**Kick-off: dual-socket server blade**

Operators who run many virtual machines have our blade enclosure but no two-processor server for it. We need a complete one that slides into a half-height bay. Plan for 10,000 a year.

**It must hold**
- Two LGA 2011 processors of 130 W, and 24 DDR3 modules (133.35 x 30 mm).
- Two 2.5 inch SATA drives, 7 mm thick.
- A storage controller card that can be changed, and a place for a second card.

**The bay (fixed)**
- Clear opening 212 x 45.3 mm. Rails 4.5 wide and 7 high run along the left side, at floor and roof. A blade must not go in upside down.
- The midplane has a 4 mm guide pin, two signal blocks, four power blades for 12 V and ground, and a smaller block for the card. Together they resist mating with 300 N.
- Openings in the right wall near the mouth, by floor and roof, can take the seating reaction.
- Air enters at the front at 35 °C, up to 20 l/s at 200 Pa.

**Targets**
- Length at most 550 mm over everything, ready to run.
- Mass at most 7 kg, fully fitted.
- Draw at most 450 W.
- Processor cases at 85 °C or less.
- Swapped live from the front, with one hand, no tools and at most 60 N, both in and out.
- Memory, drives and card reached without tools once the blade is on a bench.
- Front air openings at most 7 mm across. The skin grounds to the bay roof.
- At the front: power and locate buttons, five status lamps, USB, our 26-contact service port, and a serial label readable in place.

**Shop.** We have machining, board assembly, moulding, welding, presswork and finishing in house, and the usual suppliers of castings, forgings, extrusions, springs, cut foils, rubber, cables and catalogue hardware.

The designer's answer:

## What the bay and the heat demand

- **Seating:** 300 N at the connectors against 60 N from one hand. I need a ratio above 5, with room for friction.
- **Jammed blade:** the hand still pushes 60 N. Everything from handle to bay must survive that.
- **Power:** I budget 400 W. At 12 V that is 33 A.
- **Air:** 400 W at a 20 K rise needs 400 / (1.2 x 1005 x 20) = 0.0166 m³/s, or 16.6 l/s. The bay offers 20.
- **Height:** a 30 mm module standing upright in its socket reaches z = 39.8 mm, under a ceiling at 44. Upright memory fits.

## Choices that fix the layout

| Question | Chosen | Alternative and why it loses |
|---|---|---|
| Processors | In line, 152 mm apart, six modules on each side of each | Side by side, with the memory in two rows: 2 x 75 mm of heat sink + 12 x 8.9 mm of memory = 257 mm. The bay is 212 |
| Seating | One lever at the right | A plain handle needs the full 300 N. Two levers need two hands |
| Processor fins | Thin stamped plates | An extrusion at 3 mm pitch gives about 25 fins and 0.09 m². 42 plates give 42 x 2 x 82 x 22.5 mm² = 0.155 m² |
| Cover | Slides 9 mm, then lifts | Screws need a tool, and thumb screws would foul the bay roof, 0.3 mm above the cover |
| Sheet | 1 mm | Tray and cover weigh about 1.9 kg before holes. 1.5 mm adds nearly 1 kg |
| Front | One casting | Sheet needs added brackets for five screw seats and the lever's thrust |

Drives, cards and midplane connectors take the rear 146 mm, behind the memory. The price is warm air there, about 55 °C at full power.

## Getting 300 N out of one hand

The lever turns 60° about a pin at the right front corner. Two claws reach 12.3 mm from the pivot into the bay's openings. The middle of the finger pad is 80 mm out, so the hand gives 300 x 12.3 / 80 = 46 N, plus about 1 N against the opening spring.

A jammed blade, pushed with 60 N at 90 mm, loads the claws most where they enter the bay wall, 8 mm from the pivot: 60 x 90 / 8 = 675 N, and 735 N on the pin. The lower claw is driven through a slender post, so each claw must bear the whole load. At the tip, 60 x 90 / 12.3 = 439 N bends the upper claw's root to about 160 MPa; cast zinc yields near 210. The post's twist is still to be worked out.

The pin stands in the floor and is screwed to a cross strip at its top. The strip drops over a 3 mm pin in the front panel, 14 mm from the pivot, which carries the upper thrust into the casting.

A sliding latch hooks 1.4 mm behind the panel and moves 2.3 mm to let go. A torsion spring then swings the lever out, and it becomes the handle.

At the rear, the guide socket is screwed to a boss raised from the floor. If that M3 screw took all 300 N, its shear would be about 300 / 5.0 = 60 MPa, and 735 / 5.0 = 147 MPa in a jam. A class 4.8 screw yields near 190 in shear. The other 19 board screws help.

One lever pushes off centre. The couple, 300 N x 108 mm, puts about 70 N on the guides over the tray's 467 mm. That is the price of one-handed use. Its friction must be calculated: if it takes more than the 13 N left to the hand, the arm must grow.

## Cooling two processors in one stream

The rear processor breathes air that the front one has heated. With an estimated 7.4 l/s through the fins, that is 130 / (1.2 x 1005 x 0.0074) = 15 K. So the front sink has 42 aluminium fins at 1.8 mm pitch, and the rear one 50 copper fins at 1.5 mm.

A baffle between them carries a duct from sink to sink. Ten slots, about 700 mm² in all, meter the air along the memory. A foam dam shuts the gap under the board.

Each sink sits on four sprung screws that bottom on their studs. This sets the springs at 10.9 mm whatever the screwdriver does.

The front is a honeycomb of 4.7 mm cells on a 5.44 x 6.27 mm pitch, 56% open within a full field.

## Opening it on the bench

Six pins in the cover's skirts run in L-slots in the tray. A spring leaf holds the cover shut.

The drives sit in a plate held by two shouldered studs and a captive thumb screw. It slides 6 mm to unplug and lifts off. The storage card hangs under a carrier on four pegs, and the carrier lifts out by two finger notches. The second card's place is ready, 1.7 mm above the drives, so it takes low screw heads only.

Seven spring clips and two gaskets stand above the 45 mm body and are pressed by the bay roof. The left side is stepped in round the rails, and the right side is not, so an inverted blade stops at them.

## Pieces and how they are made

At 10,000 a year, dies and moulds are worth making for almost every shaped piece.

| Pieces | Material | Process | What it asks of the shape |
|---|---|---|---|
| Tray, cover, cross strip, drive cage, carrier | Galvanised steel, 1 mm | Progressive die | One thickness, 1 mm inside radius. The rear ears' holes end 0.2 to 1.1 mm from a bend, so they are drilled |
| Ground clips, detent, card clips | Stainless 301: 0.1, 0.8, 0.3 mm | Progressive die | Inside radius 4 x thickness |
| Front panel, lever | Zinc | Die casting, drilling, painting; panel tapped | 1° draft |
| Pivot, cover and cage pins | Steel C10C | Cold heading; pivot pin tapped | Reduced tail to peen |
| Latch | Acetal | Moulding | Parted at mid-height |
| Baffle, buttons, identity card | PC-ABS V0 | Moulding | Buttons moulded over their lenses |
| Lenses, light pipe | Clear PC V0 | Moulding | Light pipe pegs staked under the board |
| Pads, insulator | PC V0 film | Die cutting | Round corners |
| Gaskets, air dam | Foam, the gaskets' under conductive fabric | Die cutting | Flat strips |
| Processor sinks | Copper base; aluminium or copper fins | Sawing and milling; stamping, zipping, soldering | Flanges reach the next fin. Aluminium is nickel-plated for solder |
| Chip sinks | Aluminium 6063 | Extrusion, cross-cut | Even gaps for the saw |
| Springs | Spring steel; stainless 304 on the push pins | Coiling | Room for the coils |
| Boards | FR4, 2.4 and 1.6 mm | Laminating, drilling, reflow, press-fit | Clear circles round screws |

Bought: processors, sockets with their loading mechanisms, all connectors, switches, chips, standoffs, spacers, screws, nuts, rivets, grooved pins, E-clips, push pins and rubber bumpers.

## Building it up from the floor

1. Press standoffs and pegs into the tray, peen the pivot pin, rivet the detent. Bond the insulator, then lay in dam, bumpers and identity card.
2. Populate the board, lower it in, fix the guide socket from below, then screw the board down.
3. Fit the sinks, baffle and drive cage.
4. Lower the front panel, with its buttons, 12 mm ahead of its place; push it back and screw it.
5. Drop the lever with its latch over the pin, then screw the cross strip over both.
6. Lower the carrier with its card. Grease the cover's catch and slide the cover on.

## Check against the brief

| Target | Verdict |
|---|---|
| Bay 212 x 45.3 mm, rails, keying | Met at nominal sizes only: body 210 x 45, thumb pads at 45.2. Only 0.1 mm is left over the pads, less than bent sheet holds, so they must be sunk into the cover, and its flatness is to be tested. Inverted, rail and body need 4.5 + 103.8 + 105 = 213.3 mm, so the blade stops. With the lever shut, only the claws pass the side, into their openings. Open, its arm reaches 3.7 mm past the opening's right edge, so the bay's face must be clear there, which is yet to be confirmed |
| Length 550 mm | Met: 500 mm from connector nose to latch ribs, lever shut |
| Mass 7 kg | To be tested. Estimate 4.7 kg before memory and drives |
| Processors, memory, drives, cards | Met: 2, 24 and 2 places, one card and one spare place |
| Midplane connectors | Met in number and kind. High-speed routing is still to be laid out |
| 450 W | To be tested against the 400 W budget |
| 85 °C cases | To be tested. Estimates 68 and 79 °C, at about 180 Pa |
| 60 N, one hand, in and out | To be tested: 47 N calculated before friction. The withdrawal stroke, about 4.5 mm, depends on the bay's openings, whose sizes I must ask for |
| Live swap without tools | Mechanically met; the inrush circuit isn't on the board yet, and the power sequence is to be tested |
| Bench access without tools | Met for reaching the parts. Replacing a drive in its plate, a card on its carrier or a processor takes a screwdriver |
| 7 mm air openings | Met: 5.5 mm across corners |
| Grounding to the roof | Met in geometry; contact resistance to be tested |
| Front controls, lamps, ports, label | Met for buttons and ports. The label, not drawn yet, goes on a card that pulls out 40 mm. The light pipe has five windows, but the LEDs under it are still to be placed on the board |

Three weak spots remain. A jam may dent the strip's hole at the panel's pin, where bearing reaches 735 / (3 x 0.7) = 350 MPa, so the strip must be doubled there. The cover's catch lets go at an estimated 23 N oiled but 47 N dry, so it needs grease at assembly. The drives sit in the warmest air, and must be specified for more than 55 °C.

design.py (build123d, millimetres) builds the pieces and their assembly, and ends with product, the parts list, where each made piece names the folder of its shop programs. Its other words: bodies: what moves as one, the first standing still; joins: how the copies of a body hold; joints: a tree, each at 0 in the pose drawn; after: joints that move first; holds_by: the pair that keeps a setting, or hand, or load; lifts_off: kept on by its weight, or free to be pulled out; stops: copies that meet at the end of a range; followers: pushed along until they touch; springs: their two ends; order: each copy with the way it comes from, and how far; show: about six seconds of the product at work; bends: pressed aside as the other moves; part_of: the larger machine; yearly: how many are made in a year; spec: the ratings, loads, sizes and flows of such a product; tools: tool points with their payload. Part 1 of 2:

FILE: design.py
"""Dual-socket half-height server blade, lying flat: rear connectors at y = 0, front panel and lever toward +y."""
from math import radians, tan

from build123d import *


# Chassis; a path is the middle line (x, z) of the sheet
T, R, HEIGHT, FRONT = 1, 1, 45, 467
TRAY_PATH = [(-103.3, 35.5), (-103.3, 8), (-97.8, 8), (-97.8, 0.5), (103.3, 0.5), (103.3, 31.6), (101.8, 33.8), (101.8, 43)]
COVER_PATH = [(-104.5, 26.5), (-104.5, 37), (-98, 37), (-98, 44.5), (103, 44.5), (103, 34.8), (104.5, 32.6), (104.5, 24.5)]
STRIP_PATH = [(-104.3, 26.5), (-104.3, 37), (-98, 37), (-98, 44.5), (103.5, 44.5)]
WALL, SKIRT, CEILING = TRAY_PATH[4][0], COVER_PATH[-1][0], HEIGHT - T
COVER_END, STRIP_START, WALL_END, RELIEF = 448.7, 449, 447.5, 1.5
HEM_R, HEM_LEG, TRAY_HEM, COVER_HEM = 0.8, 3.8, (-91, 96.5), (-93, 98.5)
EAR_Z, EAR_H, EAR_TIP, EAR_HOLE = 19, 12, 93.3, 5.8
EAR_HOLES = [(-97.8, EAR_Z), (98.7, EAR_Z)]
PIN_YS, PIN_Z, PIN_D, PIN_L, PIN_SLOT, COVER_SLIDE = (60, 225, 420), {-1: 30.5, 1: 28}, 3, 4, 3.5, 9  # cover pins and L-slots
DETENT_T, DETENT_W, DETENT_RIVETS, DETENT_SEAT = 0.8, 10, (33, 42), (4.2, 2.8)
DETENT_PATH = [(0.4, 46.5), (0.4, 29), (1.3, 26.5), (1.3, -3.6), (3, -6.5)]
COVER_HOLES, COVER_HOLE = [(-65.5, 405.5), (66, 405.5), (91, 91.5), (-85.5, 87.5)], 5
LABEL_AT, LABEL, LABEL_DEEP = (1.4, 205), (145, 89), 0.4
PADS, PAD, PAD_T = [(-88.3, 422, 0), (90.7, 422, 180)], (15.5, 18), 0.2
CLIPS = [(-93, y, 180) for y in (159, 269, 399)] + [(98, y, 0) for y in (40.5, 141, 269, 383.5)]
CLIP_T, CLIP_W, CLIP_PATH = 0.1, 17.5, [(-3.5, -0.05), (3.4, -0.05), (5.5, 1.6), (7.7, 0.7)]  # unloaded; the bay presses clips and gaskets to 0.3 over the cover
EYELET_PITCH, EYELET_D, FLARE = 8.7, 3, 0.3
GASKETS, GASKET, GASKET_SEAT = [(-53, 461), (52, 461)], (70.5, 6.5, 1.2), (72, 7.8, 0.5)
DEFLECTOR, TAB = (-28, 39, STRIP_START, 31.5), (93, 100.3, WALL_END, 39)  # the strip's lips: from x, to x, back, lower edge
M3, TAP, SINK_D, SINK_DEEP, STANDOFF_D, RIVET_D = 3.4, 3, 5.8, 0.7, 4.2, 2
SHOULDER_STEP, PEEN, PIN_TIP = 0.5, 0.5, 1  # riveted pins' shoulder, head and cone

# Front panel; x and z as on the blade, its back at y = 0
PANEL_T, PANEL_END, DRAFT, WINDOW_PLAY = 2, 91.9, 1, 0.8
PANEL = [(PANEL_END, 0), (PANEL_END, HEIGHT), (-98.5, HEIGHT), (-98.5, 37.5), (-105, 37.5), (-105, 28.5), (-103.2, 27), (-105, 25.5), (-105, 7.5), (-98.5, 7.5), (-98.5, 0)]
CELL, CELL_X, CELL_Z, CELL_PITCH = 4.7, 87.9, 3.6, (5.44, 6.27)
VENTS = [(90.4, 1.3), (90.4, HEIGHT), (-96.5, HEIGHT), (-96.5, 35.5), (-103, 35.5), (-103, 9), (-99, 9), (-99, 13.2), (-12, 13.2), (-12, 15), (12, 15),
         (12, 1.3), (25, 1.3), (25, 12.6), (42, 12.6), (42, 1.3)]
BUTTON_XS, BUTTON_Z, BUTTON_D, LENS_D, PLUNGER, BUTTON_TRAVEL = (5, -6.2), 8.5, 8.2, 3, 2.7, 0.7
SWITCH_Y, SWITCH_LEGS = FRONT - PLUNGER, (6.6, -3.3)  # span and place of the bracket's legs
LAMP_X, LAMP_Z, LAMP_PITCH, LAMP, LAMP_Y, PEG_Y, PEG_D = -32.4, 10.2, 7.7, (3, 1.6), 457.4, 461.5, 2
USB_X, USB_Z, USB, PORT_X, PORT = 33.4, 7.8, (13.3, 5.9, 14.3), -76.3, (24, 4.7, 16.3)
MOUTH_Y, LEG_HOLE, LEG_OUT, LEG_BACK = FRONT + PANEL_T + 0.3, 1.2, 1.9, 11  # the sockets' shells stand on soldered legs
TAG_X, TAG_W, TAG_T, TAG_TRAVEL, TAG_STOP, TAG_GUIDE = -58, 64, 1, 40, 445, 397
KEEPER = (-6.5, 0.7, 40.4)
LUG, LUG_L, WING_L, TAP_DEEP = (6.6, 5), 14, FRONT - STRIP_START - T, 7.5
TOP_SCREW, FLOOR_SCREW, SIDE_SCREWS = (6, 458), (88.4, 458), [(459, 30.5), (459, 15.5)]
THRUST_PIN, THRUST_D, THRUST_L = (84, GASKETS[1][1], CEILING - GASKET_SEAT[2]), 3, 6  # the strip drops over it, and passes the pivot's force to the panel
WALL_SCREW, TOP_WALL = (443.6, 39.3), TRAY_PATH[-1][0]

# Lever and latch, about the pivot
PIVOT, PIVOT_D, SWING, ARM_BACK, ARM_Z, LATCH_Z = (98, 462), 4.5, 60, 7.4, 40, 42.2
PIVOT_PIN = (PIVOT_D, CEILING, 0.2)  # diameter, length and chamfer
NIB, HEEL = FRONT + PANEL_T - PIVOT[1], (PANEL_END - PIVOT[0] - 0.24, -8.9)  # where the lever meets the front panel, shut and open
CLAW = [(-5.6, ARM_BACK), (-5.3, -1), (-3.7, -4), (0, -5.5), Vector(HEEL).rotate(Axis.Z, SWING), (5.5, -6.3), (12.3, -6.3), (12.3, 0.3), (10.8, 0.3), (9.3, -1.3),
        (6.2, -1.3), (5.5, 2.5), (2.4, 5.6), (1, ARM_BACK)]
CLAW_ZS = [(1.15, 6.5), (39.4, 43.85)]
POST = [(-5.6, ARM_BACK), (-5.6, 8.2), (-0.3, 13.6), (0.8, 13), *CLAW[:-4:-1], (5.3, -4), (3.9, -4), (3.7, 1.5), (-2.7, ARM_BACK)]
ARM = [(1, ARM_BACK), (0.8, 13), (-7, 17.6), (-56, 17.6), (-67, 26), (-93, 26), (-93.2, 20), (-90.3, 13), (-90.1, NIB), (-89, NIB), (-87, 10),
       (-61.5, 10), (-58.7, ARM_BACK)]
THUMB = [(-102.5, 13), (-102.5, 26), (-93.7, 26), (-93.7, 20), (-90.9, 13), (-94, 12.5), (-94, 7.3), (-101.6, 7.3), (-101.6, 11.5)]
HOOK = [(-101.6, 8), (-101.6, -0.8), (-98, -0.8), (-95.9, 4.1), (-95.9, 4.6), (-97.6, 4.6), (-97.6, 8)]
SLOT, SLOT_H, TAIL_T, HOOK_T, LATCH_TRAVEL = [(-48.2, 15.8), (-62, 15.8), (-62.1, 19), (-95, 19)], 2.4, 1.6, 2, 2.3  # the latch's guide
LATCH_PINS, LATCH_PIN_D, LATCH_PIN_L, LATCH_SPRING, LATCH_SPRING_AT = [(-87, 13.3), (-53, 13.3)], 1.6, 4, (0.25, 1.8, 11.5), (-82.5, 17.7)
TOOL_HOLE, TOOL_D = (LATCH_SPRING_AT[0] + LATCH_SPRING[2] - 1, LATCH_SPRING_AT[1]), 1.2  # a wire in it holds the spring back while the latch goes in
COIL_WIRE, COIL_R, COIL_PITCH, COIL_LEG, COIL_START, COIL_ANGLE = 1, 3, 1.1, 6.5, 208, 12 * 360 + 198  # the torsion spring that swings the lever open
COIL_Z, COIL_H = CLAW_ZS[0][1] + COIL_WIRE / 2, COIL_PITCH * COIL_ANGLE / 360
COIL_LEGS = [[Vector(COIL_R, y, z).rotate(Axis.Z, COIL_START + turn) for y in (0, way * COIL_LEG)] for turn, way, z in ((0, -1, COIL_Z), (COIL_ANGLE, 1, COIL_Z + COIL_H))]

# Main board
BOARD_Z, BOARD_T, FILM_T, BOARD_FRONT, MID = 5, 2.4, 0.25, 464, 3
DECK = BOARD_Z + BOARD_T
BOARD = [(-89.5, 1.3), (91, 1.3), (91, 10), (97, 10), (97, 446), (83, 446), (83, BOARD_FRONT), (-93.5, BOARD_FRONT), (-93.5, 10), (-89.5, 10)]
CPUS, SOCKET, CPU_TOP, LID = [(MID, 369), (MID, 217)], (51, 58.5, 3.4), 8.2, (38, 45)
SINK_GRID, FRAME_GRID, FRAME_T, BOLT_L, STUD_H, SHOULDER = (56, 94, 2, 2), (46, 74, 2, 2), 1.5, 7, 5.6, 18
GROOVE_D, GROOVE_Z, E_CLIP_T = 3.2, 0.6, 0.6  # an E-clip 3.2 of DIN 6799 keeps each screw and its spring on the sink
BASE, FIN_L, FIN_H, FIN_T, FRONT_FINS, REAR_FINS = (75, 106, 4.5), 82, 22.5, 0.3, (42, 1.8), (50, 1.5)
SINK_SPRING = (1.2, 8.4, STUD_H + SHOULDER - CPU_TOP - BASE[2])
DIMM_PITCH = 8.9
DIMMS = [(x + side * (43 + DIMM_PITCH * k), y) for x, y in CPUS for side in (-1, 1) for k in range(6)]
CHIPS, CHIP = [(51, 45), (20, 92)], (25, 2.6)
FIN_PIN, FIN_PITCH, FIN_COUNT, CHIP_SINK_H, CHIP_BASE, CHIP_SINK_L, PUSH_PINS = 1.4, 3.2, 10, 15, 2, 45, [(12, -19), (-12, 19)]
CHIP_SINK_W = (FIN_COUNT - 1) * FIN_PITCH + FIN_PIN
PUSH_SPRING = (0.45, 4.6, 6)
PLUG_X, NOSE, PLUG_BACK, PLUG_H = 2, -11.5, 20, 17.1
SIGNAL_XS, POWER_XS = [PLUG_X - 9.3, PLUG_X + 9.3], [PLUG_X + d for d in (-28.6, -23.1, 23.1, 28.6)]
POWER_TAILS, SIGNAL_TAILS = [(0, 4.5 + 2 * k) for k in range(8)], [(x, y) for x in (-4.6, 4.6) for y in (4.5, 18.5)]  # four of 72 tails
POWER_TAIL, SIGNAL_TAIL, GUIDE_SCREW = 1, 0.6, (PLUG_X, 16)
PRESS = 0.09
BAFFLE_Y, BAFFLE_H, BAFFLE_PEG, BANK, DUCT, DAM = 293, 36, 2.4, 65, BASE[0] / 2 + 1.15, (195, 6, 5.5)
BOSS_D, BUMPER_GRID, CPU_SCREW_GRID = 7.5, (156, 70), (42, 120)  # supports under the guide socket, the memory and the processors

# Drive cage and mezzanine
KNOB, STUDS, SPACER_L = (-49, 24.5), [(-70, 134.5), (-9, 134.5)], 5
CAGE, CAGE_Z, CAGE_WALL, CAGE_Y, DRIVE_END, CAGE_PIN, CAGE_PIN_L = (-79.6, -8), DECK + SPACER_L, 15.5, (33, 122), 130, (-64, 24.5), 12
CAGE_SLIDE, CAGE_STUD, FORK, FERRULE_D, FERRULE_H = 6, (4, 7), 14, 6, 6.5  # loaded, the cage slides under two studs and plugs its drives in
DRIVE_ZS, DRIVE_HOLES, DRIVE_HOLE_Z = (1.3, 8.7), (14, 90.6), 3  # two 2.5 inch drives of SFF-8201, 7 thick
SATA, SATA_IN, SATA_Z, SATA_LEGS = (44, 6, 20), 4.5, 3.5, 40  # their plugs lie 4.8 off the middle (SFF-8223), and the socket enters each drive 4.5
SATA_AT = (sum(CAGE) / 2 + 4.8, DRIVE_END + 0.5 + SATA[1] / 2)
CARRIER_PATH, CARRIER_Y = [(-99.8, 16), (-99.8, 35), (-95.3, 35), (-95.3, 41.9), (99.8, 41.9), (99.8, 16)], (8, 136)
CARRIER_Z, PEG_YS, PEG_Z, PEG_L = CARRIER_PATH[3][1] - T / 2, (25, 125), 25, 6  # the carrier hangs on four pegs in the walls
DIMPLE, TOP_DIMPLES, SIDE_DIMPLES = (3, 1.4), [(-68, 92), (68, 92)], [(45, 24), (105, 24)]
CARD, CARD_T, CARD_GAP, CARD_DROP, CARD_PLUG_X, CARD_MIRROR = (-3, 89.5, 3, 124), 1.6, 5, 5, 3.8, -3.5
CARD_Z = CARRIER_Z - CARD_GAP - CARD_T
CARD_SCREWS, CARD_CHIP, CARD_CHIP_H = [(82, 16), (14, 28), (82, 63), (82, 120), (4, 117)], (60, 85), 3.4
RISER_AT, RISER, RISER_PLUG_H, TONGUE = (82, 92), (7, 44), 6, (3, 40, 5)  # along the air stream, between two of the card's screws
LOW_RISER_AT, *LOW_SCREWS = [(2 * CARD_MIRROR - x, y) for x, y in (RISER_AT, *CARD_SCREWS)]  # the second card's place, empty: 1.7 over the drives, which leaves room for low heads
CARD_CLIPS, CARD_CLIP_T, CARD_CLIP_RIVETS = {"long": (-80, 13, CARD_DROP), "short": (73.7, 11, 0)}, 0.3, (13, 19)
GRIP_XS, GRIP_R = (-55, 55), 10  # finger notches

MIN2, UP = (Align.MIN, Align.MIN), (Align.CENTER, Align.CENTER, Align.MIN)


def outline(points, r=0):
    with BuildSketch() as shape:
        with BuildLine():
            Polyline(points, close=True)
        make_face()
        if r:
            fillet(shape.vertices(), r)
    return shape.sketch if shape.face().normal_at().Z > 0 else Sketch([-shape.face()])


def section(path, t=T, r=R):
    """Bent sheet seen on edge, with inside radius r."""
    points = [Vector(p) for p in path]
    lefts = [(b - a).normalized().rotate(Axis.Z, 90) for a, b in zip(points, points[1:])]
    shifts = [(a + b) * (t / 2 / (1 + a.dot(b))) for a, b in zip(lefts[:1] + lefts, lefts + lefts[-1:])]
    with BuildSketch() as sheet:
        add(outline([p + s for p, s in zip(points, shifts)] + [p - s for p, s in zip(points, shifts)][::-1]))
        for p, s, a, b in zip(points[1:], shifts[1:], lefts, lefts[1:]):
            inward = s if a.cross(b).Z > 0 else -s
            fillet(sheet.vertices().sort_by_distance(p + inward)[0], r)
            fillet(sheet.vertices().sort_by_distance(p - inward)[0], r + t)
    return sheet.sketch


def tapered(shape, length, angle=DRAFT):
    with BuildPart() as piece:
        extrude(shape, length)
        draft([face for face in piece.faces() if abs(face.normal_at().Z) < 0.5], Plane.XY, angle)
    return piece.part


def between(x0, x1, y0, y1, r=0):
    return outline([(x0, y0), (x1, y0), (x1, y1), (x0, y1)], r)


def block(x0, x1, y0, y1, z0, z1, mode=Mode.ADD):
    with Locations((x0, y0, z0)):
        Box(x1 - x0, y1 - y0, z1 - z0, align=Align.MIN, mode=mode)


def turned(*profile):
    """Solid of revolution about z from (radius, z) points."""
    with BuildPart() as piece:
        with BuildSketch(Plane.XZ):
            add(outline(profile))
        revolve(axis=Axis.Z)
    return piece.part


def tube(wire, outer, length):
    return turned((outer / 2 - wire, 0), (outer / 2, 0), (outer / 2, length), (outer / 2 - wire, length))


def hem(x0, x1, z):
    """Open hem along the rear edge, between its two reliefs."""
    block(x0 - RELIEF, x1 + RELIEF, 0, HEM_R + 2 * T, z, z + 2 * (HEM_R + T), Mode.SUBTRACT)
    with BuildPart() as fold:
        with BuildSketch(Plane.YZ.offset(x0)), Locations((HEM_LEG, z + HEM_R + T)):
            SlotOverall(2 * HEM_LEG, 2 * (HEM_R + T))
            SlotOverall(2 * (HEM_LEG - T), 2 * HEM_R, mode=Mode.SUBTRACT)
            Rectangle(HEM_LEG, HEIGHT, align=(Align.MIN, Align.CENTER), mode=Mode.SUBTRACT)
        extrude(amount=x1 - x0)
    add(fold.part)


def recess(length, width, deep):
    """Emboss sunk into the top sheet, walls at 45 degrees."""
    x, y = length / 2 + deep, width / 2 + deep
    punch = Rot(180, 0, 0) * tapered(between(-x, x, -y, y, 1 + deep), deep, 45)
    add(Pos(0, 0, CEILING) * punch)
    add(Pos(0, 0, HEIGHT) * punch, mode=Mode.SUBTRACT)


def countersink(d=SINK_D, hole=M3, deep=SINK_DEEP):
    add(turned((0, 0), (d / 2, 0), (hole / 2, -deep), (hole / 2, -T), (0, -T)), mode=Mode.SUBTRACT)


def emboss(d, h):
    """Round boss with a flat top, raised from the sheet that lies on z = 0."""
    cone = turned((0, 0), (d / 2 + h, 0), (d / 2, h), (0, h))
    add(Pos(0, 0, T) * cone)
    add(cone, mode=Mode.SUBTRACT)


def spread(centres, offsets):
    return [(x + u, y + v) for x, y in centres for u, v in offsets]


def grid(centres, pattern):
    return spread(centres, [(u * pattern[0] / 2, v * pattern[1] / 2) for u in (-1, 1) for v in (-1, 1)])


def pair(x, y, span):
    return [(x - span / 2, y), (x + span / 2, y)]


def pin_seat(d):
    """The countersink into which a pin's tail is peened."""
    tail = d - 2 * SHOULDER_STEP
    return tail + 2 * PEEN, tail, PEEN


def on_wall(side, x, y, z):
    """Place on a side wall, its z pointing out of the blade."""
    return Pos(side * x, y, z) * Rot(0, side * 90, 0)


CLIP_PLACES = [Pos(x, y, CEILING) * Rot(0, 0, turn) for x, y, turn in CLIPS]
EYELETS = [(x, y + side * EYELET_PITCH / 2) for x, y, _ in CLIPS for side in (-1, 1)]
EYELET_SEAT = (EYELET_D + 2 * FLARE, EYELET_D, FLARE)
COVER_PINS = [on_wall(side, SKIRT + T / 2, y, PIN_Z[side]) for side in (-1, 1) for y in PIN_YS]
DETENT_EYELETS = [on_wall(-1, WALL + T / 2, PIN_YS[1] + y, PIN_Z[-1]) for y in DETENT_RIVETS]
TRAY_SCREWS = [Pos(FLOOR_SCREW) * Rot(180, 0, 0), on_wall(-1, WALL + T / 2, *SIDE_SCREWS[1]), on_wall(1, TOP_WALL + T / 2, *WALL_SCREW)]
STRIP_SCREWS = [on_wall(-1, WALL + 1.5 * T, *SIDE_SCREWS[0]), Pos(*TOP_SCREW, HEIGHT), Pos(*PIVOT, HEIGHT)]
CARRIER_PEGS = [on_wall(side, WALL + T / 2, y, PEG_Z) * Rot(180, 0, 0) for side in (-1, 1) for y in PEG_YS]
DIMPLES = [Pos(x, y, CARRIER_Z) for x, y in TOP_DIMPLES] + [on_wall(-1, -CARRIER_PATH[0][0] - T / 2, y, z) for y, z in SIDE_DIMPLES]
BOARD_SCREWS = [*[(x, TAG_STOP) for x in (TAG_X, 21, 78)], *pair(MID, BAFFLE_Y, 2 * BANK), *grid(CPUS, CPU_SCREW_GRID), *pair(PLUG_X, 122, 180), *pair(PLUG_X, 25.5, 48),
                (-88, 40), (92, 26)]
STANDOFFS = [*BOARD_SCREWS, KNOB, *STUDS]
BUMPERS = [(x, y) for x, y in grid(CPUS, BUMPER_GRID) if x > 0 or y < TAG_GUIDE]  # under the memory; the card's runners stand in for the eighth


def make_tray():
    with BuildPart() as tray:
        with BuildSketch(Plane.XZ):
            add(section(TRAY_PATH))
        extrude(amount=-FRONT)
        block(WALL - 2.5, SKIRT, WALL_END, FRONT, 0, HEIGHT, Mode.SUBTRACT)  # the lever takes the wall's place
        with BuildSketch():
            add(between(PANEL_END, STRIP_PATH[-1][0], WALL_END + RELIEF, FRONT, 4))
        extrude(amount=T)
        hem(*TRAY_HEM, 0)
        for side in (-1, 1):
            block(side * WALL - T, side * WALL + T, 0, R + 2 * T, EAR_Z - EAR_H / 2 - RELIEF, EAR_Z + EAR_H / 2 + RELIEF, Mode.SUBTRACT)
            with BuildSketch(Plane.XY.offset(EAR_Z)):
                add(section([(side * WALL, 5), (side * WALL, T / 2), (side * EAR_TIP, T / 2)]))
            extrude(amount=EAR_H / 2, both=True)
            fillet([e for e in tray.edges().filter_by(Axis.Y) if abs(e.center().X - side * EAR_TIP) < 0.01], 1.5)
            with BuildSketch(Plane.YZ.offset(side * WALL)), Locations(*[(y, PIN_Z[side] + (PIN_SLOT - PIN_D) / 2) for y in PIN_YS]):
                with Locations((-COVER_SLIDE / 2, 0)):
                    RectangleRounded(COVER_SLIDE + PIN_D, PIN_SLOT, PIN_D / 2)
                with Locations((-COVER_SLIDE - PIN_D / 2, 0)):
                    Rectangle(PIN_SLOT + 0.7, HEIGHT, align=MIN2)
            extrude(amount=3, both=True, mode=Mode.SUBTRACT)
        with BuildSketch(Plane.XZ), Locations(*EAR_HOLES):
            Circle(EAR_HOLE / 2)
        extrude(amount=-T, mode=Mode.SUBTRACT)
        with BuildSketch(Plane.YZ.offset(-WALL)), Locations(SIDE_SCREWS[0]):
            Circle(M3 / 2)
        extrude(amount=T, both=True, mode=Mode.SUBTRACT)
        with Locations(*DETENT_EYELETS):
            countersink(*EYELET_SEAT)
        with Locations(*STANDOFFS, (TAG_X, TAG_GUIDE), *CARRIER_PEGS):
            Cylinder(STANDOFF_D / 2, T, align=UP, mode=Mode.SUBTRACT)
        with Locations(GUIDE_SCREW):  # takes the midplane's force
            emboss(BOSS_D, BOARD_Z - T)
            Cylinder(M3 / 2, BOARD_Z, align=UP, mode=Mode.SUBTRACT)
        with Locations(Pos(PIVOT) * Rot(180, 0, 0)):
            countersink(*pin_seat(PIVOT_D))
        with Locations(*TRAY_SCREWS):
            countersink()
    return tray.part

def make_cover():
    with BuildPart() as cover:
        with BuildSketch(Plane.XZ):
            add(section(COVER_PATH))
        extrude(amount=-COVER_END)
        hem(*COVER_HEM, HEIGHT - 2 * (HEM_R + T))
        block(TAB[0] - RELIEF, SKIRT + T, TAB[2] - 0.3, COVER_END, 0, HEIGHT, Mode.SUBTRACT)
        with Locations(LABEL_AT):
            recess(*LABEL, LABEL_DEEP)
        with Locations(*CLIP_PLACES):  # windows through the corners for the clips' tongues
            block(3, 7, -CLIP_W / 2 - 0.5, CLIP_W / 2 + 0.5, -2.5, T, Mode.SUBTRACT)
        with Locations(*[(x, y, HEIGHT) for x, y in EYELETS]):
            countersink(*EYELET_SEAT)
        with Locations(*[(x, y, CEILING) for x, y in COVER_HOLES]):
            Cylinder(COVER_HOLE / 2, 4 * T, mode=Mode.SUBTRACT)
        with Locations(*COVER_PINS):
            countersink(*pin_seat(PIN_D))
    return cover.part


def make_cross_strip():
    with BuildPart() as strip:
        with BuildSketch(Plane.XZ.offset(-STRIP_START)):
            add(section(STRIP_PATH))
        extrude(amount=STRIP_START - FRONT)
        fillet(strip.edges().filter_by(Axis.Z).group_by(Axis.X)[-1].sort_by(Axis.Y)[-1], 4)
        for x0, x1, y, z in (DEFLECTOR, TAB):
            block(x0 - RELIEF, x1 + RELIEF, STRIP_START, y + R + 2 * T, CEILING, HEIGHT, Mode.SUBTRACT)
            with BuildSketch(Plane.YZ.offset(x0)):
                add(section([(y + 5, HEIGHT - T / 2), (y + T / 2, HEIGHT - T / 2), (y + T / 2, z)]))
            extrude(amount=x1 - x0)
            fillet([e for e in strip.edges().filter_by(Axis.Y) if abs(e.center().Z - z) < 0.01], 1.5)
        with Locations(*GASKETS):
            recess(*GASKET_SEAT)
        with Locations(*STRIP_SCREWS):
            countersink()
        with Locations(THRUST_PIN):
            Cylinder(THRUST_D / 2 + 0.1, T, align=UP, mode=Mode.SUBTRACT)
    return strip.part


def make_ground_clip():
    with BuildPart() as clip:
        with BuildSketch(Plane.XZ):
            add(section(CLIP_PATH, CLIP_T, 4 * CLIP_T))
        extrude(amount=CLIP_W / 2, both=True)
        with BuildSketch():
            with BuildLine():
                tongue = ThreePointArc((5.8, -CLIP_W / 2), (CLIP_PATH[-1][0] - 0.1, 0), (5.8, CLIP_W / 2))
                FilletPolyline(tongue @ 1, (CLIP_PATH[0][0], CLIP_W / 2), (CLIP_PATH[0][0], -CLIP_W / 2), tongue @ 0, radius=1)
            make_face()
            with GridLocations(0, EYELET_PITCH, 1, 2):
                Circle(EYELET_D / 2 + 0.05, mode=Mode.SUBTRACT)
        extrude(amount=2, both=True, mode=Mode.INTERSECT)
    return clip.part


def pin_profile(d, length, tip=PIN_TIP, peened=True):
    """Shoulder pin toward -z; its tail passes the sheet and is peened flush with z = 0."""
    head, tail = (size / 2 for size in pin_seat(d)[:2])
    proud = PEEN * ((head**2 + head * tail + tail**2) / (3 * tail**2) - 1)
    end = [(tail, -PEEN), (head, 0), (0, 0)] if peened else [(tail, proud), (0, proud)]
    return [(0, -length), (d / 2 - tip, -length), (d / 2, tip - length), (d / 2, -T), (tail, -T), *end]


def make_pivot_pin(peened=True):  # from the floor to the strip, which is screwed to it
    with BuildPart() as pin:
        add(turned(*pin_profile(*PIVOT_PIN, peened)))
        with Locations((0, 0, -CEILING)):
            Cylinder(TAP / 2, TAP_DEEP, align=UP, mode=Mode.SUBTRACT)
    return pin.part


def make_cover_pin():
    return turned(*pin_profile(PIN_D, PIN_L))


def make_cage_pin():
    return turned(*pin_profile(PIN_D, CAGE_PIN_L))


def make_cover_detent():  # a leaf whose slot seats on a cover pin's cone: holds 23 N oiled and 47 dry, against the cover's weight of 9
    with BuildPart() as leaf:
        with BuildSketch():
            add(section(DETENT_PATH, DETENT_T, 4 * DETENT_T))
        extrude(amount=DETENT_W / 2, both=True)
        with BuildSketch(Plane.YZ):
            SlotOverall(*DETENT_SEAT, rotation=90)
            with Locations(*[(y, 0) for y in DETENT_RIVETS]):
                Circle(EYELET_D / 2 + 0.05)
        extrude(amount=3, mode=Mode.SUBTRACT)
    return leaf.part


def make_thumb_pad():
    with BuildPart() as pad:
        with BuildSketch() as shape:
            add(between(0, 4.5, -PAD[1] / 2, PAD[1] / 2))
            with Locations((4.5, 0)):
                Ellipse(PAD[0] - 4.5, PAD[1] / 2)
            split(bisect_by=Plane.YZ)
            fillet(shape.vertices().group_by(Axis.X)[0], 1.5)
        extrude(amount=PAD_T)
    return pad.part


def make_gasket():
    with BuildPart() as gasket:
        with BuildSketch():
            RectangleRounded(*GASKET[:2], 0.5)
        extrude(amount=GASKET[2])
    return gasket.part


def make_air_dam():  # shuts the gap under the board, squeezed by a third
    with BuildPart() as dam:
        with BuildSketch():
            RectangleRounded(*DAM[:2], 1)
        extrude(amount=DAM[2])
    return dam.part


def make_insulator():
    with BuildPart() as film:
        with BuildSketch():
            add(outline([(-95.5, 4.5), (97, 4.5), (97, 446), (83, 446), (83, FRONT - 1), (-95.5, FRONT - 1)], 2))
            with Locations(*STANDOFFS, (TAG_X, TAG_GUIDE)):
                Circle(STANDOFF_D / 2 + 0.4, mode=Mode.SUBTRACT)
            with Locations(GUIDE_SCREW):
                Circle(BOSS_D / 2 + BOARD_Z - T + 0.5, mode=Mode.SUBTRACT)
        extrude(amount=FILM_T)
    return film.part


INSIDE = -WALL + T / 2
PANEL_TAPS = [((TOP_SCREW[0], TOP_SCREW[1] - FRONT, CEILING), (0, 0, -1)), ((FLOOR_SCREW[0], FLOOR_SCREW[1] - FRONT, T), (0, 0, 1)),
              *[((INSIDE, y - FRONT, z), (1, 0, 0)) for y, z in SIDE_SCREWS], ((TOP_WALL - T / 2, WALL_SCREW[0] - FRONT, WALL_SCREW[1]), (-1, 0, 0))]
THRUST_SEAT = (THRUST_PIN[0], THRUST_PIN[1] - FRONT, THRUST_PIN[2])


def make_front_panel(tapped=True):
    lugs = [between(INSIDE, INSIDE + LUG[1], z - LUG[0] / 2, z + LUG[0] / 2, 0.8) for _, z in SIDE_SCREWS]
    lugs += [between(x - LUG[0] / 2, x + LUG[0] / 2, z - LUG[1], z, 0.8) for x, _, z in (PANEL_TAPS[0][0], THRUST_SEAT)]
    (left, _, top), inner, (_, boss_y, boss_z) = THRUST_SEAT, PANEL_END - 1.7, PANEL_TAPS[-1][0]
    wing = outline([(PANEL_END, T), (PANEL_END, top), (left, top), (left, top - 2.7), (inner, top - 2.7), (inner, T + LUG[1]), (85, T + LUG[1]), (85, T)], 0.8)
    beam = between(PANEL_END - 6, PANEL_END, 35.3, top, 0.8)  # reaches behind the upper claw, to the boss on the right wall
    boss = Plane.YZ.offset(PANEL_END - 1.5) * Pos(boss_y, boss_z) * tapered(Circle(LUG[0] / 2), TOP_WALL - T / 2 - PANEL_END + 1.5)
    field = outline(VENTS) - between(KEEPER[0] - 1.5, KEEPER[1] + 2.5, KEEPER[2] - 1.5, HEIGHT)
    cell = RegularPolygon(CELL / 2, 6, major_radius=False)
    cells = [field & Pos(CELL_X - k * CELL_PITCH[0], CELL_Z + (j - k % 2 / 2) * CELL_PITCH[1]) * cell for k in range(36) for j in range(7 + k % 2)]
    with BuildPart() as panel:
        for shape, length in [(lug, LUG_L) for lug in lugs] + [(wing, WING_L), (beam, LUG[0] / 2 + 0.3 - boss_y)]:  # the cells in front of them are blind
            extrude(Plane.XZ * shape, -PANEL_T / 2)
            add(Plane.XZ * tapered(shape, length))
        add(boss)
        if tapped:
            with Locations(*[Plane(at, z_dir=way) for at, way in PANEL_TAPS]):
                Cylinder(TAP / 2, TAP_DEEP, align=UP, mode=Mode.SUBTRACT)
            with Locations(Plane(THRUST_SEAT, z_dir=(0, 0, -1))):
                Cylinder(THRUST_D / 2, THRUST_L, align=UP, mode=Mode.SUBTRACT)
        with BuildSketch(mode=Mode.PRIVATE) as plate:
            add(outline(PANEL, 0.8))
            add(between(KEEPER[0], KEEPER[1], KEEPER[2], HEIGHT), mode=Mode.SUBTRACT)
            with Locations(*[(x, BUTTON_Z) for x in BUTTON_XS]):
                Circle(BUTTON_D / 2 + 0.2, mode=Mode.SUBTRACT)
            with Locations((LAMP_X, LAMP_Z)), GridLocations(LAMP_PITCH, 0, 5, 1):
                Rectangle(LAMP[0] + WINDOW_PLAY, LAMP[1] + WINDOW_PLAY, mode=Mode.SUBTRACT)
            for x, z, (w, h, _) in ((USB_X, USB_Z, USB), (PORT_X, DECK + PORT[1] / 2, PORT)):
                with Locations((x, z)):
                    RectangleRounded(w + WINDOW_PLAY, h + WINDOW_PLAY, 0.5, mode=Mode.SUBTRACT)
            with Locations((TAG_X, T)):
                half = (TAG_W + WINDOW_PLAY) / 2
                add([between(-half, half, 0, TAG_T + 0.6), between(-half, -16, 0, TAG_T + 1.2)], mode=Mode.SUBTRACT)
            add([face for part in cells if part for face in part.faces() if face.area > 3], mode=Mode.SUBTRACT)
        add(Plane.XZ * tapered(plate.sketch, PANEL_T).mirror(Plane.XY))
    return panel.part


def drafted(plan, z0, z1):
    """A plan outline between two heights, drafted both ways from the lever's parting."""
    lean = 20 * tan(radians(DRAFT))
    with BuildPart() as slab:
        with BuildSketch(Plane.YZ):
            add(outline([(ARM_BACK, z0), (ARM_BACK + 20, z0 + lean), (ARM_BACK + 20, z1 - lean), (ARM_BACK, z1), (ARM_BACK - 20, z1 - lean), (ARM_BACK - 20, z0 + lean)]))
        extrude(amount=110, both=True)
        extrude(plan, HEIGHT, mode=Mode.INTERSECT)
    return slab.part


def latch_slot():
    """The guide in the arm's end, open to the rear, with the rib on which the spring stands."""
    x, y = LATCH_SPRING_AT
    with BuildPart() as slot:
        add(drafted(outline([(SLOT[-1][0], NIB), (SLOT[0][0] + 0.3, NIB), *SLOT]), LATCH_Z - SLOT_H / 2, LATCH_Z + SLOT_H / 2))
        block(x - 1.5, x, y - 1.1, SLOT[-1][1], 0, HEIGHT, Mode.SUBTRACT)
    return slot.part


def make_lever(drilled=True):
    with BuildSketch() as claw:
        add(outline(CLAW))
        fillet([v for v in claw.vertices() if v.X > 9.5 and v.Y < -5], 2)
        fillet([v for v in claw.vertices() if v.X > 6 and v.Y > -2], 0.7)
    with BuildPart() as gusset:
        add(Pos(0, ARM_BACK, ARM_Z) * Rot(-90, 0, 0) * tapered(outline([(-7, -1), (0.5, -1), (0.5, 7.5)]), 11))
        extrude(outline(ARM), HEIGHT, mode=Mode.INTERSECT)
    with BuildPart() as plate:  # sunk field for the name
        with BuildSketch(Plane.XZ.offset(-ARM_BACK)):
            add(outline([(-4.5, 2.5), (-1, 2.5), (-1, 22), (-4.5, 26.5)]))
        extrude(amount=-10)
        extrude(Pos(0, -0.4) * outline(POST), HEIGHT, mode=Mode.SUBTRACT)
    with BuildPart() as lever:
        add(drafted(outline(ARM), ARM_Z, HEIGHT))
        add(drafted(outline(POST), CLAW_ZS[0][0], CLAW_ZS[1][1]))
        for z0, z1 in CLAW_ZS:
            add(drafted(claw.sketch, z0, z1))
        add(gusset.part)
        add([plate.part, latch_slot()], mode=Mode.SUBTRACT)
        if drilled:
            for z0, z1 in CLAW_ZS:
                with Locations((0, 0, z0)):
                    Cylinder(PIVOT_D / 2 + 0.05, z1 - z0, align=UP, mode=Mode.SUBTRACT)
            with Locations(*[(x, y, ARM_Z) for x, y in LATCH_PINS]):  # across the guide, blind in its roof
                Cylinder(LATCH_PIN_D / 2, LATCH_PIN_L + 0.1, align=UP, mode=Mode.SUBTRACT)
            with Locations((*TOOL_HOLE, ARM_Z)):
                Cylinder(TOOL_D / 2, LATCH_Z - ARM_Z, align=UP, mode=Mode.SUBTRACT)
    return lever.part


def make_lever_spring():  # one leg bears on the panel's wing, the other on the lever's post
    with BuildPart() as spring:
        add(Pos(0, 0, COIL_Z - COIL_WIRE / 2) * tube(COIL_WIRE, 2 * COIL_R + COIL_WIRE, COIL_H + COIL_WIRE))
        for root, tip in COIL_LEGS:
            with BuildSketch(Plane(root, z_dir=tip - root)):
                Circle(COIL_WIRE / 2 - 0.01)
            extrude(amount=COIL_LEG)
    return spring.part


def make_latch():
    (x, y), middle = LATCH_SPRING_AT, Plane.XY.offset(LATCH_Z)
    with BuildPart() as latch:
        for shape in (outline(THUMB), outline([(-86, 7.3), (-59.6, 7.3), (-62, 9.7), (-84.4, 9.7)])):
            add([middle * tapered(shape, 2.5), middle * tapered(shape, 1.8).mirror(Plane.XY)])
        with BuildSketch(middle):
            add(outline([(-95, 10.3), (-84.2, 10.3), (-84.2, 9), (SLOT[0][0] - 0.3, 9), *spread(SLOT[:-1], [(-0.3, -0.3)]), (-95, SLOT[-1][1] - 0.3)]))
            add(between(x - 1.5, x + LATCH_SPRING[2], y - 1.4, SLOT[-1][1]), mode=Mode.SUBTRACT)
            with Locations(*[(px + LATCH_TRAVEL / 2, py) for px, py in LATCH_PINS]):
                SlotOverall(LATCH_TRAVEL + LATCH_PIN_D, LATCH_PIN_D + 0.3, mode=Mode.SUBTRACT)
        extrude(amount=TAIL_T / 2, both=True)
        extrude(middle * outline(HOOK), HOOK_T / 2, both=True)
        with BuildSketch(middle), Locations((-98.1, 26)), GridLocations(2.8, 0, 3, 1):  # thumb ribs
            Circle(0.6)
        extrude(amount=1.4, both=True)
    return latch.part


def make_button():  # flush with the panel
    r = BUTTON_D / 2
    return turned((LENS_D / 2, -0.9), (r + 0.9, -0.9), (r + 0.9, 0), (r, 0), (r, PANEL_T - 0.5), (r - 0.5, PANEL_T), (LENS_D / 2, PANEL_T - 0.3))


def make_lens():  # its plunger takes the light from the switch's clear stem, and keeps that 0.1 in, which holds the button forward
    r = LENS_D / 2
    return turned((0, -PLUNGER), (1, -PLUNGER), (1, -1.5), (2, -1.5), (2, -0.9), (r, -0.9), (r, PANEL_T - 0.3), (0, PANEL_T - 0.3))


def make_light_pipe(staked=True):
    z0, z1 = LAMP_Z - LAMP[1] / 2 - DECK, LAMP_Z + LAMP[1] / 2 - DECK
    rise = LAMP[1] - 0.3
    back, tip = LAMP_Y - rise / 2 - PEG_Y, FRONT + PANEL_T - PEG_Y
    peg, head, deep = PEG_D / 2 - 0.1, 1.6, 0.9  # two pegs, heat-staked under the board
    end = [(0, -deep), (head, -deep), (head, 0), (peg, 0)] if staked else [(r, -deep * (head / peg) ** 2) for r in (0, peg)]
    with BuildPart() as pipe:
        with BuildSketch(*[Plane.YZ.offset(k * LAMP_PITCH) for k in range(-2, 3)]):  # a mirror at 45 degrees over each lamp
            add(outline([(back, z0), (tip, z0), (tip, z1), (back + rise, z1), (back, z1 - rise)]))
        extrude(amount=LAMP[0] / 2, both=True)
        block(-2 * LAMP_PITCH, 2 * LAMP_PITCH, -1.3, 1.3, z0, z0 + 1.1)
        with GridLocations(3 * LAMP_PITCH, 0, 2, 1):
            add(turned(*[(r, z - BOARD_T) for r, z in end], (peg, 0), (1.25, 0), (1.25, z0), (0, z0)))
    return pipe.part


def make_id_card():
    half, edge, guide = TAG_W / 2, FRONT + PANEL_T + 0.5 - TAG_STOP, TAG_GUIDE - TAG_STOP
    back = guide - TAG_TRAVEL - 8
    with BuildPart() as card:
        with BuildSketch():
            add(outline([(-half, back), (half, back), (half, edge), (-8, edge), (-16, edge + 7), (-half, edge + 7)], 1.5))
            with Locations(*[(0, y - TAG_TRAVEL / 2) for y in (0, guide)]):  # runs on two standoffs, which keep it straight and stop it both ways
                SlotOverall(TAG_TRAVEL + STANDOFF_D, STANDOFF_D + 0.4, rotation=90, mode=Mode.SUBTRACT)
            for side in (-1, 1):  # two fingers snap 0.4 behind the first and keep the card in
                add(outline([(side * x, y) for x, y in ((0, 1), (5.1, 1), (5.1, -12), (3.9, -12), (3.9, -0.2), (0, -0.2))]), mode=Mode.SUBTRACT)
                with Locations((side * 2.7, -1.8)):
                    Circle(1)
        extrude(amount=TAG_T)
        with BuildSketch(Plane.XY.offset(TAG_T)), Locations((-23.5, edge + 5.5)):
            SlotOverall(13, 1.2)
        extrude(amount=0.6)
        with BuildSketch(Plane.XY.offset(TAG_T)), Locations((-2, guide + 4)), GridLocations(48, 0, 2, 1):  # runners under the board
            SlotOverall(8, 1, rotation=90)
        extrude(amount=BOARD_Z - T - FILM_T - TAG_T - 0.25)
    return card.part

BOARD_HOLES = {3.5: STANDOFFS + [GUIDE_SCREW], 3.2: grid(CPUS, FRAME_GRID) + spread(CHIPS, PUSH_PINS), 2.7: pair(MID, BAFFLE_Y, 2 * DUCT), PEG_D: pair(LAMP_X, PEG_Y, 3 * LAMP_PITCH),
               LEG_HOLE: [*[at for x, size in ((USB_X, USB), (PORT_X, PORT)) for at in pair(x, MOUTH_Y - LEG_BACK, size[0] + 2 * LEG_OUT)], *pair(*SATA_AT, SATA_LEGS),
                          *[at for x in BUTTON_XS for at in pair(x, SWITCH_Y + SWITCH_LEGS[1], SWITCH_LEGS[0])]],
               POWER_TAIL: spread([(x, 0) for x in POWER_XS], POWER_TAILS), SIGNAL_TAIL: spread([(x, 0) for x in SIGNAL_XS], SIGNAL_TAILS)}
CARD_PINS = spread([CARD_CHIP], [(-u, v) for u, v in PUSH_PINS])
CARD_HOLES = {3.2: CARD_SCREWS + CARD_PINS, SIGNAL_TAIL: spread([(CARD_PLUG_X, 0.5)], SIGNAL_TAILS)}


def circuit_board(shape, holes, thickness):
    with BuildPart() as board:
        with BuildSketch():
            add(shape)
            for d, places in holes.items():
                with Locations(*places):
                    Circle(d / 2, mode=Mode.SUBTRACT)
        extrude(amount=thickness)
    return board.part


def make_main_board(holes=BOARD_HOLES):
    notch = [(USB_X + side * (USB[0] / 2 + 0.3), y) for side, y in ((1, BOARD_FRONT), (1, 454.5), (-1, 454.5), (-1, BOARD_FRONT))]
    return circuit_board(outline(BOARD[:7] + notch + BOARD[7:], 1) - between(81.5, 86.5, 3.5, 6.7, 0.6), holes, BOARD_T)


def make_mezzanine_card(holes=CARD_HOLES):
    return circuit_board(between(*CARD, 1), holes, CARD_T)


def make_sink_base():  # lies on its processor over thermal grease
    with BuildPart() as base:
        Box(*BASE, align=UP)
        with GridLocations(*SINK_GRID):
            Hole(2.75)
    return base.part


def fin_stack(count, pitch):
    """Zipper fins: each plate's two flanges reach the next plate."""
    with BuildPart() as stack:
        with BuildSketch(Plane.XZ), Locations((0, FIN_H / 2)):
            Rectangle((count - 1) * pitch + FIN_T, FIN_H)
            with GridLocations(pitch, 0, count - 1, 1):
                Rectangle(pitch - FIN_T, FIN_H - 2 * FIN_T, mode=Mode.SUBTRACT)
        extrude(amount=FIN_L / 2, both=True)
    return stack.part


def make_front_fins():
    return fin_stack(*FRONT_FINS)


def make_rear_fins():  # closer, for the warmer air
    return fin_stack(*REAR_FINS)


def chip_sink_profile():
    with BuildSketch() as profile:
        add(between(-CHIP_SINK_L / 2, CHIP_SINK_L / 2, 0, CHIP_BASE))
        with GridLocations(FIN_PITCH, 0, FIN_COUNT, 1):
            Rectangle(FIN_PIN, CHIP_SINK_H, align=(Align.CENTER, Align.MIN))
    return profile.sketch


def make_chip_sink():  # lies on its chip over a phase-change film
    with BuildPart() as sink:
        with BuildSketch(Plane.YZ):
            add(chip_sink_profile())
        extrude(amount=CHIP_SINK_W / 2, both=True)
        with BuildSketch(Plane.XY.offset(CHIP_BASE)), GridLocations(FIN_PITCH, 0, FIN_COUNT - 1, 1):  # cross cuts
            Rectangle(FIN_PITCH - FIN_PIN, CHIP_SINK_L)
        extrude(amount=CHIP_SINK_H, mode=Mode.SUBTRACT)
        with Locations(*PUSH_PINS):
            Hole(1.6)
    return sink.part


def make_air_baffle():  # a bulkhead whose slots meter the memory's air, and a duct from sink to sink; it stands on two pegs under the cover and lifts out
    left, step, right = INSIDE + 0.5 - MID, TRAY_PATH[2][0] + T - MID, TOP_WALL - T - MID
    reach = (CPUS[0][1] - CPUS[1][1] - FIN_L) / 2 + 6
    with BuildPart() as baffle:
        add(tapered(between(left, right, -0.9, 0.9), BAFFLE_H, 0.5))
        with BuildSketch(Plane.XZ):
            add([between(left, step, 0, 1.6), outline([(left, 28.6), (step, 28.6), (step + 0.2, BAFFLE_H), (left, BAFFLE_H)]), between(-DUCT, DUCT, 12, BAFFLE_H)])
            with GridLocations(2 * BANK, 0, 2, 1):
                add(outline([(-3.6, 0), (3.6, 0), (3.4, 2.9), (-3.4, 2.9)]))  # over a board screw
                with GridLocations(DIMM_PITCH, 0, 5, 1):
                    add(outline([(-1.1, 8), (1.1, 8), (1.4, BAFFLE_H), (-1.4, BAFFLE_H)]))
        extrude(amount=1, both=True, mode=Mode.SUBTRACT)
        with GridLocations(2 * DUCT, 0, 2, 1):
            add(tapered(between(-0.8, 0.8, -reach, reach), BAFFLE_H, 0.5))
            add(turned((0, 0), (BAFFLE_PEG / 2, 0), (BAFFLE_PEG / 2, 0.5 - BOARD_T), (BAFFLE_PEG / 2 - 0.5, -BOARD_T), (0, -BOARD_T)))
    return baffle.part


def make_drive_cage():
    (x0, x1), (y0, y1), ((left, stud_y), (right, _)) = CAGE, CAGE_Y, STUDS
    half, screw_ys = FORK / 2, [DRIVE_END - y for y in DRIVE_HOLES]
    forks = [(x1 - 2.5, y1 + 2.5), (right + half, y1 + 2.5), (right + half, stud_y + half), (right - half, stud_y + half), (right - half, DRIVE_END),
             (left + half, DRIVE_END), (left + half, stud_y + half), (x0 + 2.5, stud_y + half)]
    with BuildPart() as cage:
        with BuildSketch(Plane.XZ.offset(-y0)):
            add(section([(x0, CAGE_WALL), (x0, T / 2), (x1, T / 2), (x1, CAGE_WALL)]))
        extrude(amount=y0 - y1)
        with BuildSketch():
            add(outline([(x0 + 2.5, 19.5), (KNOB[0] + 9, 19.5), (KNOB[0] + 14, 28), (x1 - 2.5, 28), *forks], 1.5))
            with Locations(KNOB):
                Circle(7.5)
        extrude(amount=T)
        with BuildSketch():
            for d, start in zip(CAGE_STUD, (0, CAGE_SLIDE)):  # keyholes, open to the front
                with Locations(*[(x, y + start + 10) for x, y in STUDS]):
                    SlotCenterToCenter(20, d + 0.5, rotation=90)
            with Locations(((x0 + x1) / 2, 76)), GridLocations(28, 34, 2, 2):
                RectangleRounded(20, 26, 3)
        extrude(amount=T, mode=Mode.SUBTRACT)
        with BuildSketch(Plane.YZ), Locations(*[(y, z + DRIVE_HOLE_Z) for y in screw_ys for z in DRIVE_ZS]):
            Circle(M3 / 2)
        extrude(amount=x0 - T, mode=Mode.SUBTRACT)
        with Locations(*[(x, y) for x in CAGE for y in screw_ys]):  # the lower holes run out through the bends
            Box(8, M3, DRIVE_ZS[0] + DRIVE_HOLE_Z, align=UP, mode=Mode.SUBTRACT)
        for at, d in ((CAGE_PIN, PIN_D), (KNOB, FERRULE_D)):
            with Locations(Pos(at) * Rot(180, 0, 0)):
                countersink(*pin_seat(d))
    return cage.part


CLIP_RIVETS = [(x, y) for x, _, _ in CARD_CLIPS.values() for y in CARD_CLIP_RIVETS]


def make_carrier():  # lifts out by two finger notches; its slots meet the pegs 6 before the card's plug meets its socket
    (y0, y1), foot, half = CARRIER_Y, CARRIER_PATH[0][1] - PEG_Z, STANDOFF_D / 2 + 0.2
    with BuildPart() as carrier:
        with BuildSketch(Plane.XZ.offset(-y0)):
            add(section(CARRIER_PATH))
        extrude(amount=y0 - y1)
        fillet(carrier.edges().filter_by(Axis.X).group_by(Axis.Z)[0], 3)
        with BuildSketch(Plane.YZ), Locations(*[(y, PEG_Z) for y in PEG_YS]):
            add(outline([(-2 * half, foot), (2 * half, foot), (half, foot + 4), (half, STANDOFF_D / 2), (-half, STANDOFF_D / 2), (-half, foot + 4)]))
        extrude(amount=WALL, both=True, mode=Mode.SUBTRACT)
        with BuildSketch(Plane.XY.offset(CARRIER_Z)):
            with Locations(*CARD_SCREWS, *LOW_SCREWS):
                Circle(STANDOFF_D / 2)
            with Locations(*CLIP_RIVETS):
                Circle(RIVET_D / 2 + 0.05)
            with Locations(*[(x, y1) for x in GRIP_XS]):
                Circle(GRIP_R)
        extrude(amount=T, mode=Mode.SUBTRACT)
        with Locations(*DIMPLES):
            emboss(*DIMPLE)
    return carrier.part


def card_clip(_, width, drop):
    """Hangs from the carrier; its knee snaps under a mezzanine card's rear edge."""
    top, knee = -CARD_CLIP_T / 2, CARD_Z - CARRIER_Z - drop
    with BuildPart() as clip:
        with BuildSketch(Plane.YZ):
            add(section([(23, top), (2, top), (2, knee + 0.8), (4, knee - 1.2), (1.2, knee - 4.5)], CARD_CLIP_T, 4 * CARD_CLIP_T))
        extrude(amount=width / 2, both=True)
        fillet([e for e in clip.edges().sort_by(Axis.Z)[:6] if e.length < 2 * CARD_CLIP_T and e.center().Z < knee - 4], 2)
        with Locations(*[(0, y) for y in CARD_CLIP_RIVETS]):
            Hole(RIVET_D / 2 + 0.05)
    return clip.part


def make_long_clip():
    return card_clip(*CARD_CLIPS["long"])


def make_short_clip():
    return card_clip(*CARD_CLIPS["short"])


# Bought parts
def screw(length, *head, d=3):
    """A head's (radius, z) points on a shank toward -z, with a cross recess."""
    with BuildPart() as piece:
        add(turned((0, -length), (d / 2 - 0.35, -length), (d / 2, 0.35 - length), *head, (0, head[-1][1])))
        with Locations((0, 0, head[-1][1])), PolarLocations(0, 2, angular_range=180):
            Box(2.6, 0.6, 1.2, mode=Mode.SUBTRACT)
    return piece.part


def make_pan_screw(length=6):
    return screw(length, (1.5, 0), (2.8, 0), (2.8, 1.1), (1.6, 2.4))


def make_flat_screw():
    return screw(6, (1.5, -SINK_DEEP), (M3 / 2, -SINK_DEEP), (SINK_D / 2, 0))


def make_shoulder_screw():
    groove = [(2.5, GROOVE_Z), (GROOVE_D / 2, GROOVE_Z), (GROOVE_D / 2, GROOVE_Z + E_CLIP_T + 0.05), (2.5, GROOVE_Z + E_CLIP_T + 0.05)]
    return screw(4, (2, 0), (2.5, 0), *groove, (2.5, SHOULDER), (4.5, SHOULDER), (4.5, SHOULDER + 3), d=4)


def make_e_clip():
    with BuildPart() as clip:
        add(tube(3.5 - GROOVE_D / 2, 7, E_CLIP_T))
        block(0, 4, -1.42, 1.42, 0, E_CLIP_T, Mode.SUBTRACT)
    return clip.part


def make_thumb_screw():  # its neck runs free in the ferrule's thread, which keeps it captive
    return screw(3, (1.5, 0), (1.1, 0), (1.1, FERRULE_H), (3.7, FERRULE_H), (3.7, 2), (4.7, 2), (4.7, FERRULE_H + 1.5), (3.7, FERRULE_H + 2.5))


def make_ferrule():  # as flared
    flare, shank = (d / 2 for d in pin_seat(FERRULE_D)[:2])
    return turned((1.8, 0), (flare, 0), (shank, PEEN), (shank, T), (3.5, T), (3.5, FERRULE_H), (TAP / 2, FERRULE_H), (TAP / 2, FERRULE_H - 2), (1.8, FERRULE_H - 2))


def make_cage_stud():
    neck, head = (d / 2 for d in CAGE_STUD)
    return screw(12, (1.5, 0), (neck, 0), (neck, T + 0.3), (head, T + 0.3), (head, 2.5))


def make_bumper():
    return turned((0, 0), (5, 0), (4.2, -4), (0, -4))


def make_nut():
    with BuildPart() as nut:
        with BuildSketch():
            RegularPolygon(2.75, 6, major_radius=False)
            Circle(TAP / 2, mode=Mode.SUBTRACT)
        extrude(amount=2.4)
    return nut.part


def make_eyelet(strip, wall):  # tubular rivet, as flared
    bore, r, under = EYELET_D / 2 - wall, EYELET_D / 2, -T - strip
    return turned((bore, under - wall), (r + 0.75, under - wall), (r + 0.75, under), (r, under), (r, -FLARE), (r + FLARE, 0), (bore + FLARE, 0), (bore, -FLARE))


def make_standoff(length):
    return tube((STANDOFF_D - TAP) / 2, STANDOFF_D, length)


def make_hex_spacer(length, depth):
    with BuildPart() as spacer:
        with BuildSketch():
            RegularPolygon(2.75, 6, major_radius=False, rotation=30)
        extrude(amount=length)
        add(turned((0, 0), (1.5, 0), (1.5, -5.7), (1.2, -6), (0, -6)))
        with Locations((0, 0, length)):
            Hole(TAP / 2, depth)
    return spacer.part


def make_rivet(grip):
    return turned((0, 1.2), (1, 0.9), (1.75, 0), (1, 0), (1, -grip), (1.75, -grip), (1, -grip - 0.9), (0, -grip - 1.2))


def make_thrust_pin():
    r = THRUST_D / 2
    return turned((0, 0), (r - 0.3, 0), (r, 0.3), (r, THRUST_L - 0.2), (r - 0.2, THRUST_L), (0, THRUST_L))


def make_grooved_pin():
    return turned((0, 1), (0.9, 0.7), (1.4, 0), (0.8, 0), (0.8, 0.2 - LATCH_PIN_L), (0.6, -LATCH_PIN_L), (0, -LATCH_PIN_L))


def make_push_pin():
    top, barb = CHIP_BASE + PUSH_SPRING[2], -CHIP[1] - BOARD_T
    return turned((0, top + 1.5), (2.75, top + 1.5), (2.75, top), (1.5, top), (1.5, barb), (2, barb), (2, barb - 1.2), (1, barb - 3.4), (0, barb - 3.4))


def make_memory_socket():  # for a DDR3 DIMM, 133.35 x 1.27; its two latches are drawn shut, as part of it
    with BuildPart() as socket:
        with BuildSketch(Plane.YZ):
            add(outline([(0, 0), (69.5, 0), (69.5, 17), (70.5, 24), (66, 24), (66, 17), (63, 17), (63, 6), (0, 6)]))
            mirror(about=Plane.YZ)
        extrude(amount=3.2, both=True)
        for y0, y1 in ((-66.9, -12.7), (-11.3, 66.9)):
            block(-0.75, 0.75, y0, y1, 2.4, 21, Mode.SUBTRACT)
    return socket.part


def make_processor_socket():
    with BuildPart() as socket:
        Box(*SOCKET[:2], SOCKET[2] + 1.2, align=UP)
        block(-22.6, 22.6, -26.35, 26.35, SOCKET[2], 6, Mode.SUBTRACT)
    return socket.part


def make_processor():
    with BuildPart() as cpu:
        block(-22.5, 22.5, -26.25, 26.25, SOCKET[2], 4.9)
        block(-21, 21, -24.5, 24.5, 4.9, 6.1)
        block(-LID[0] / 2, LID[0] / 2, -LID[1] / 2, LID[1] / 2, 6.1, CPU_TOP)
    return cpu.part
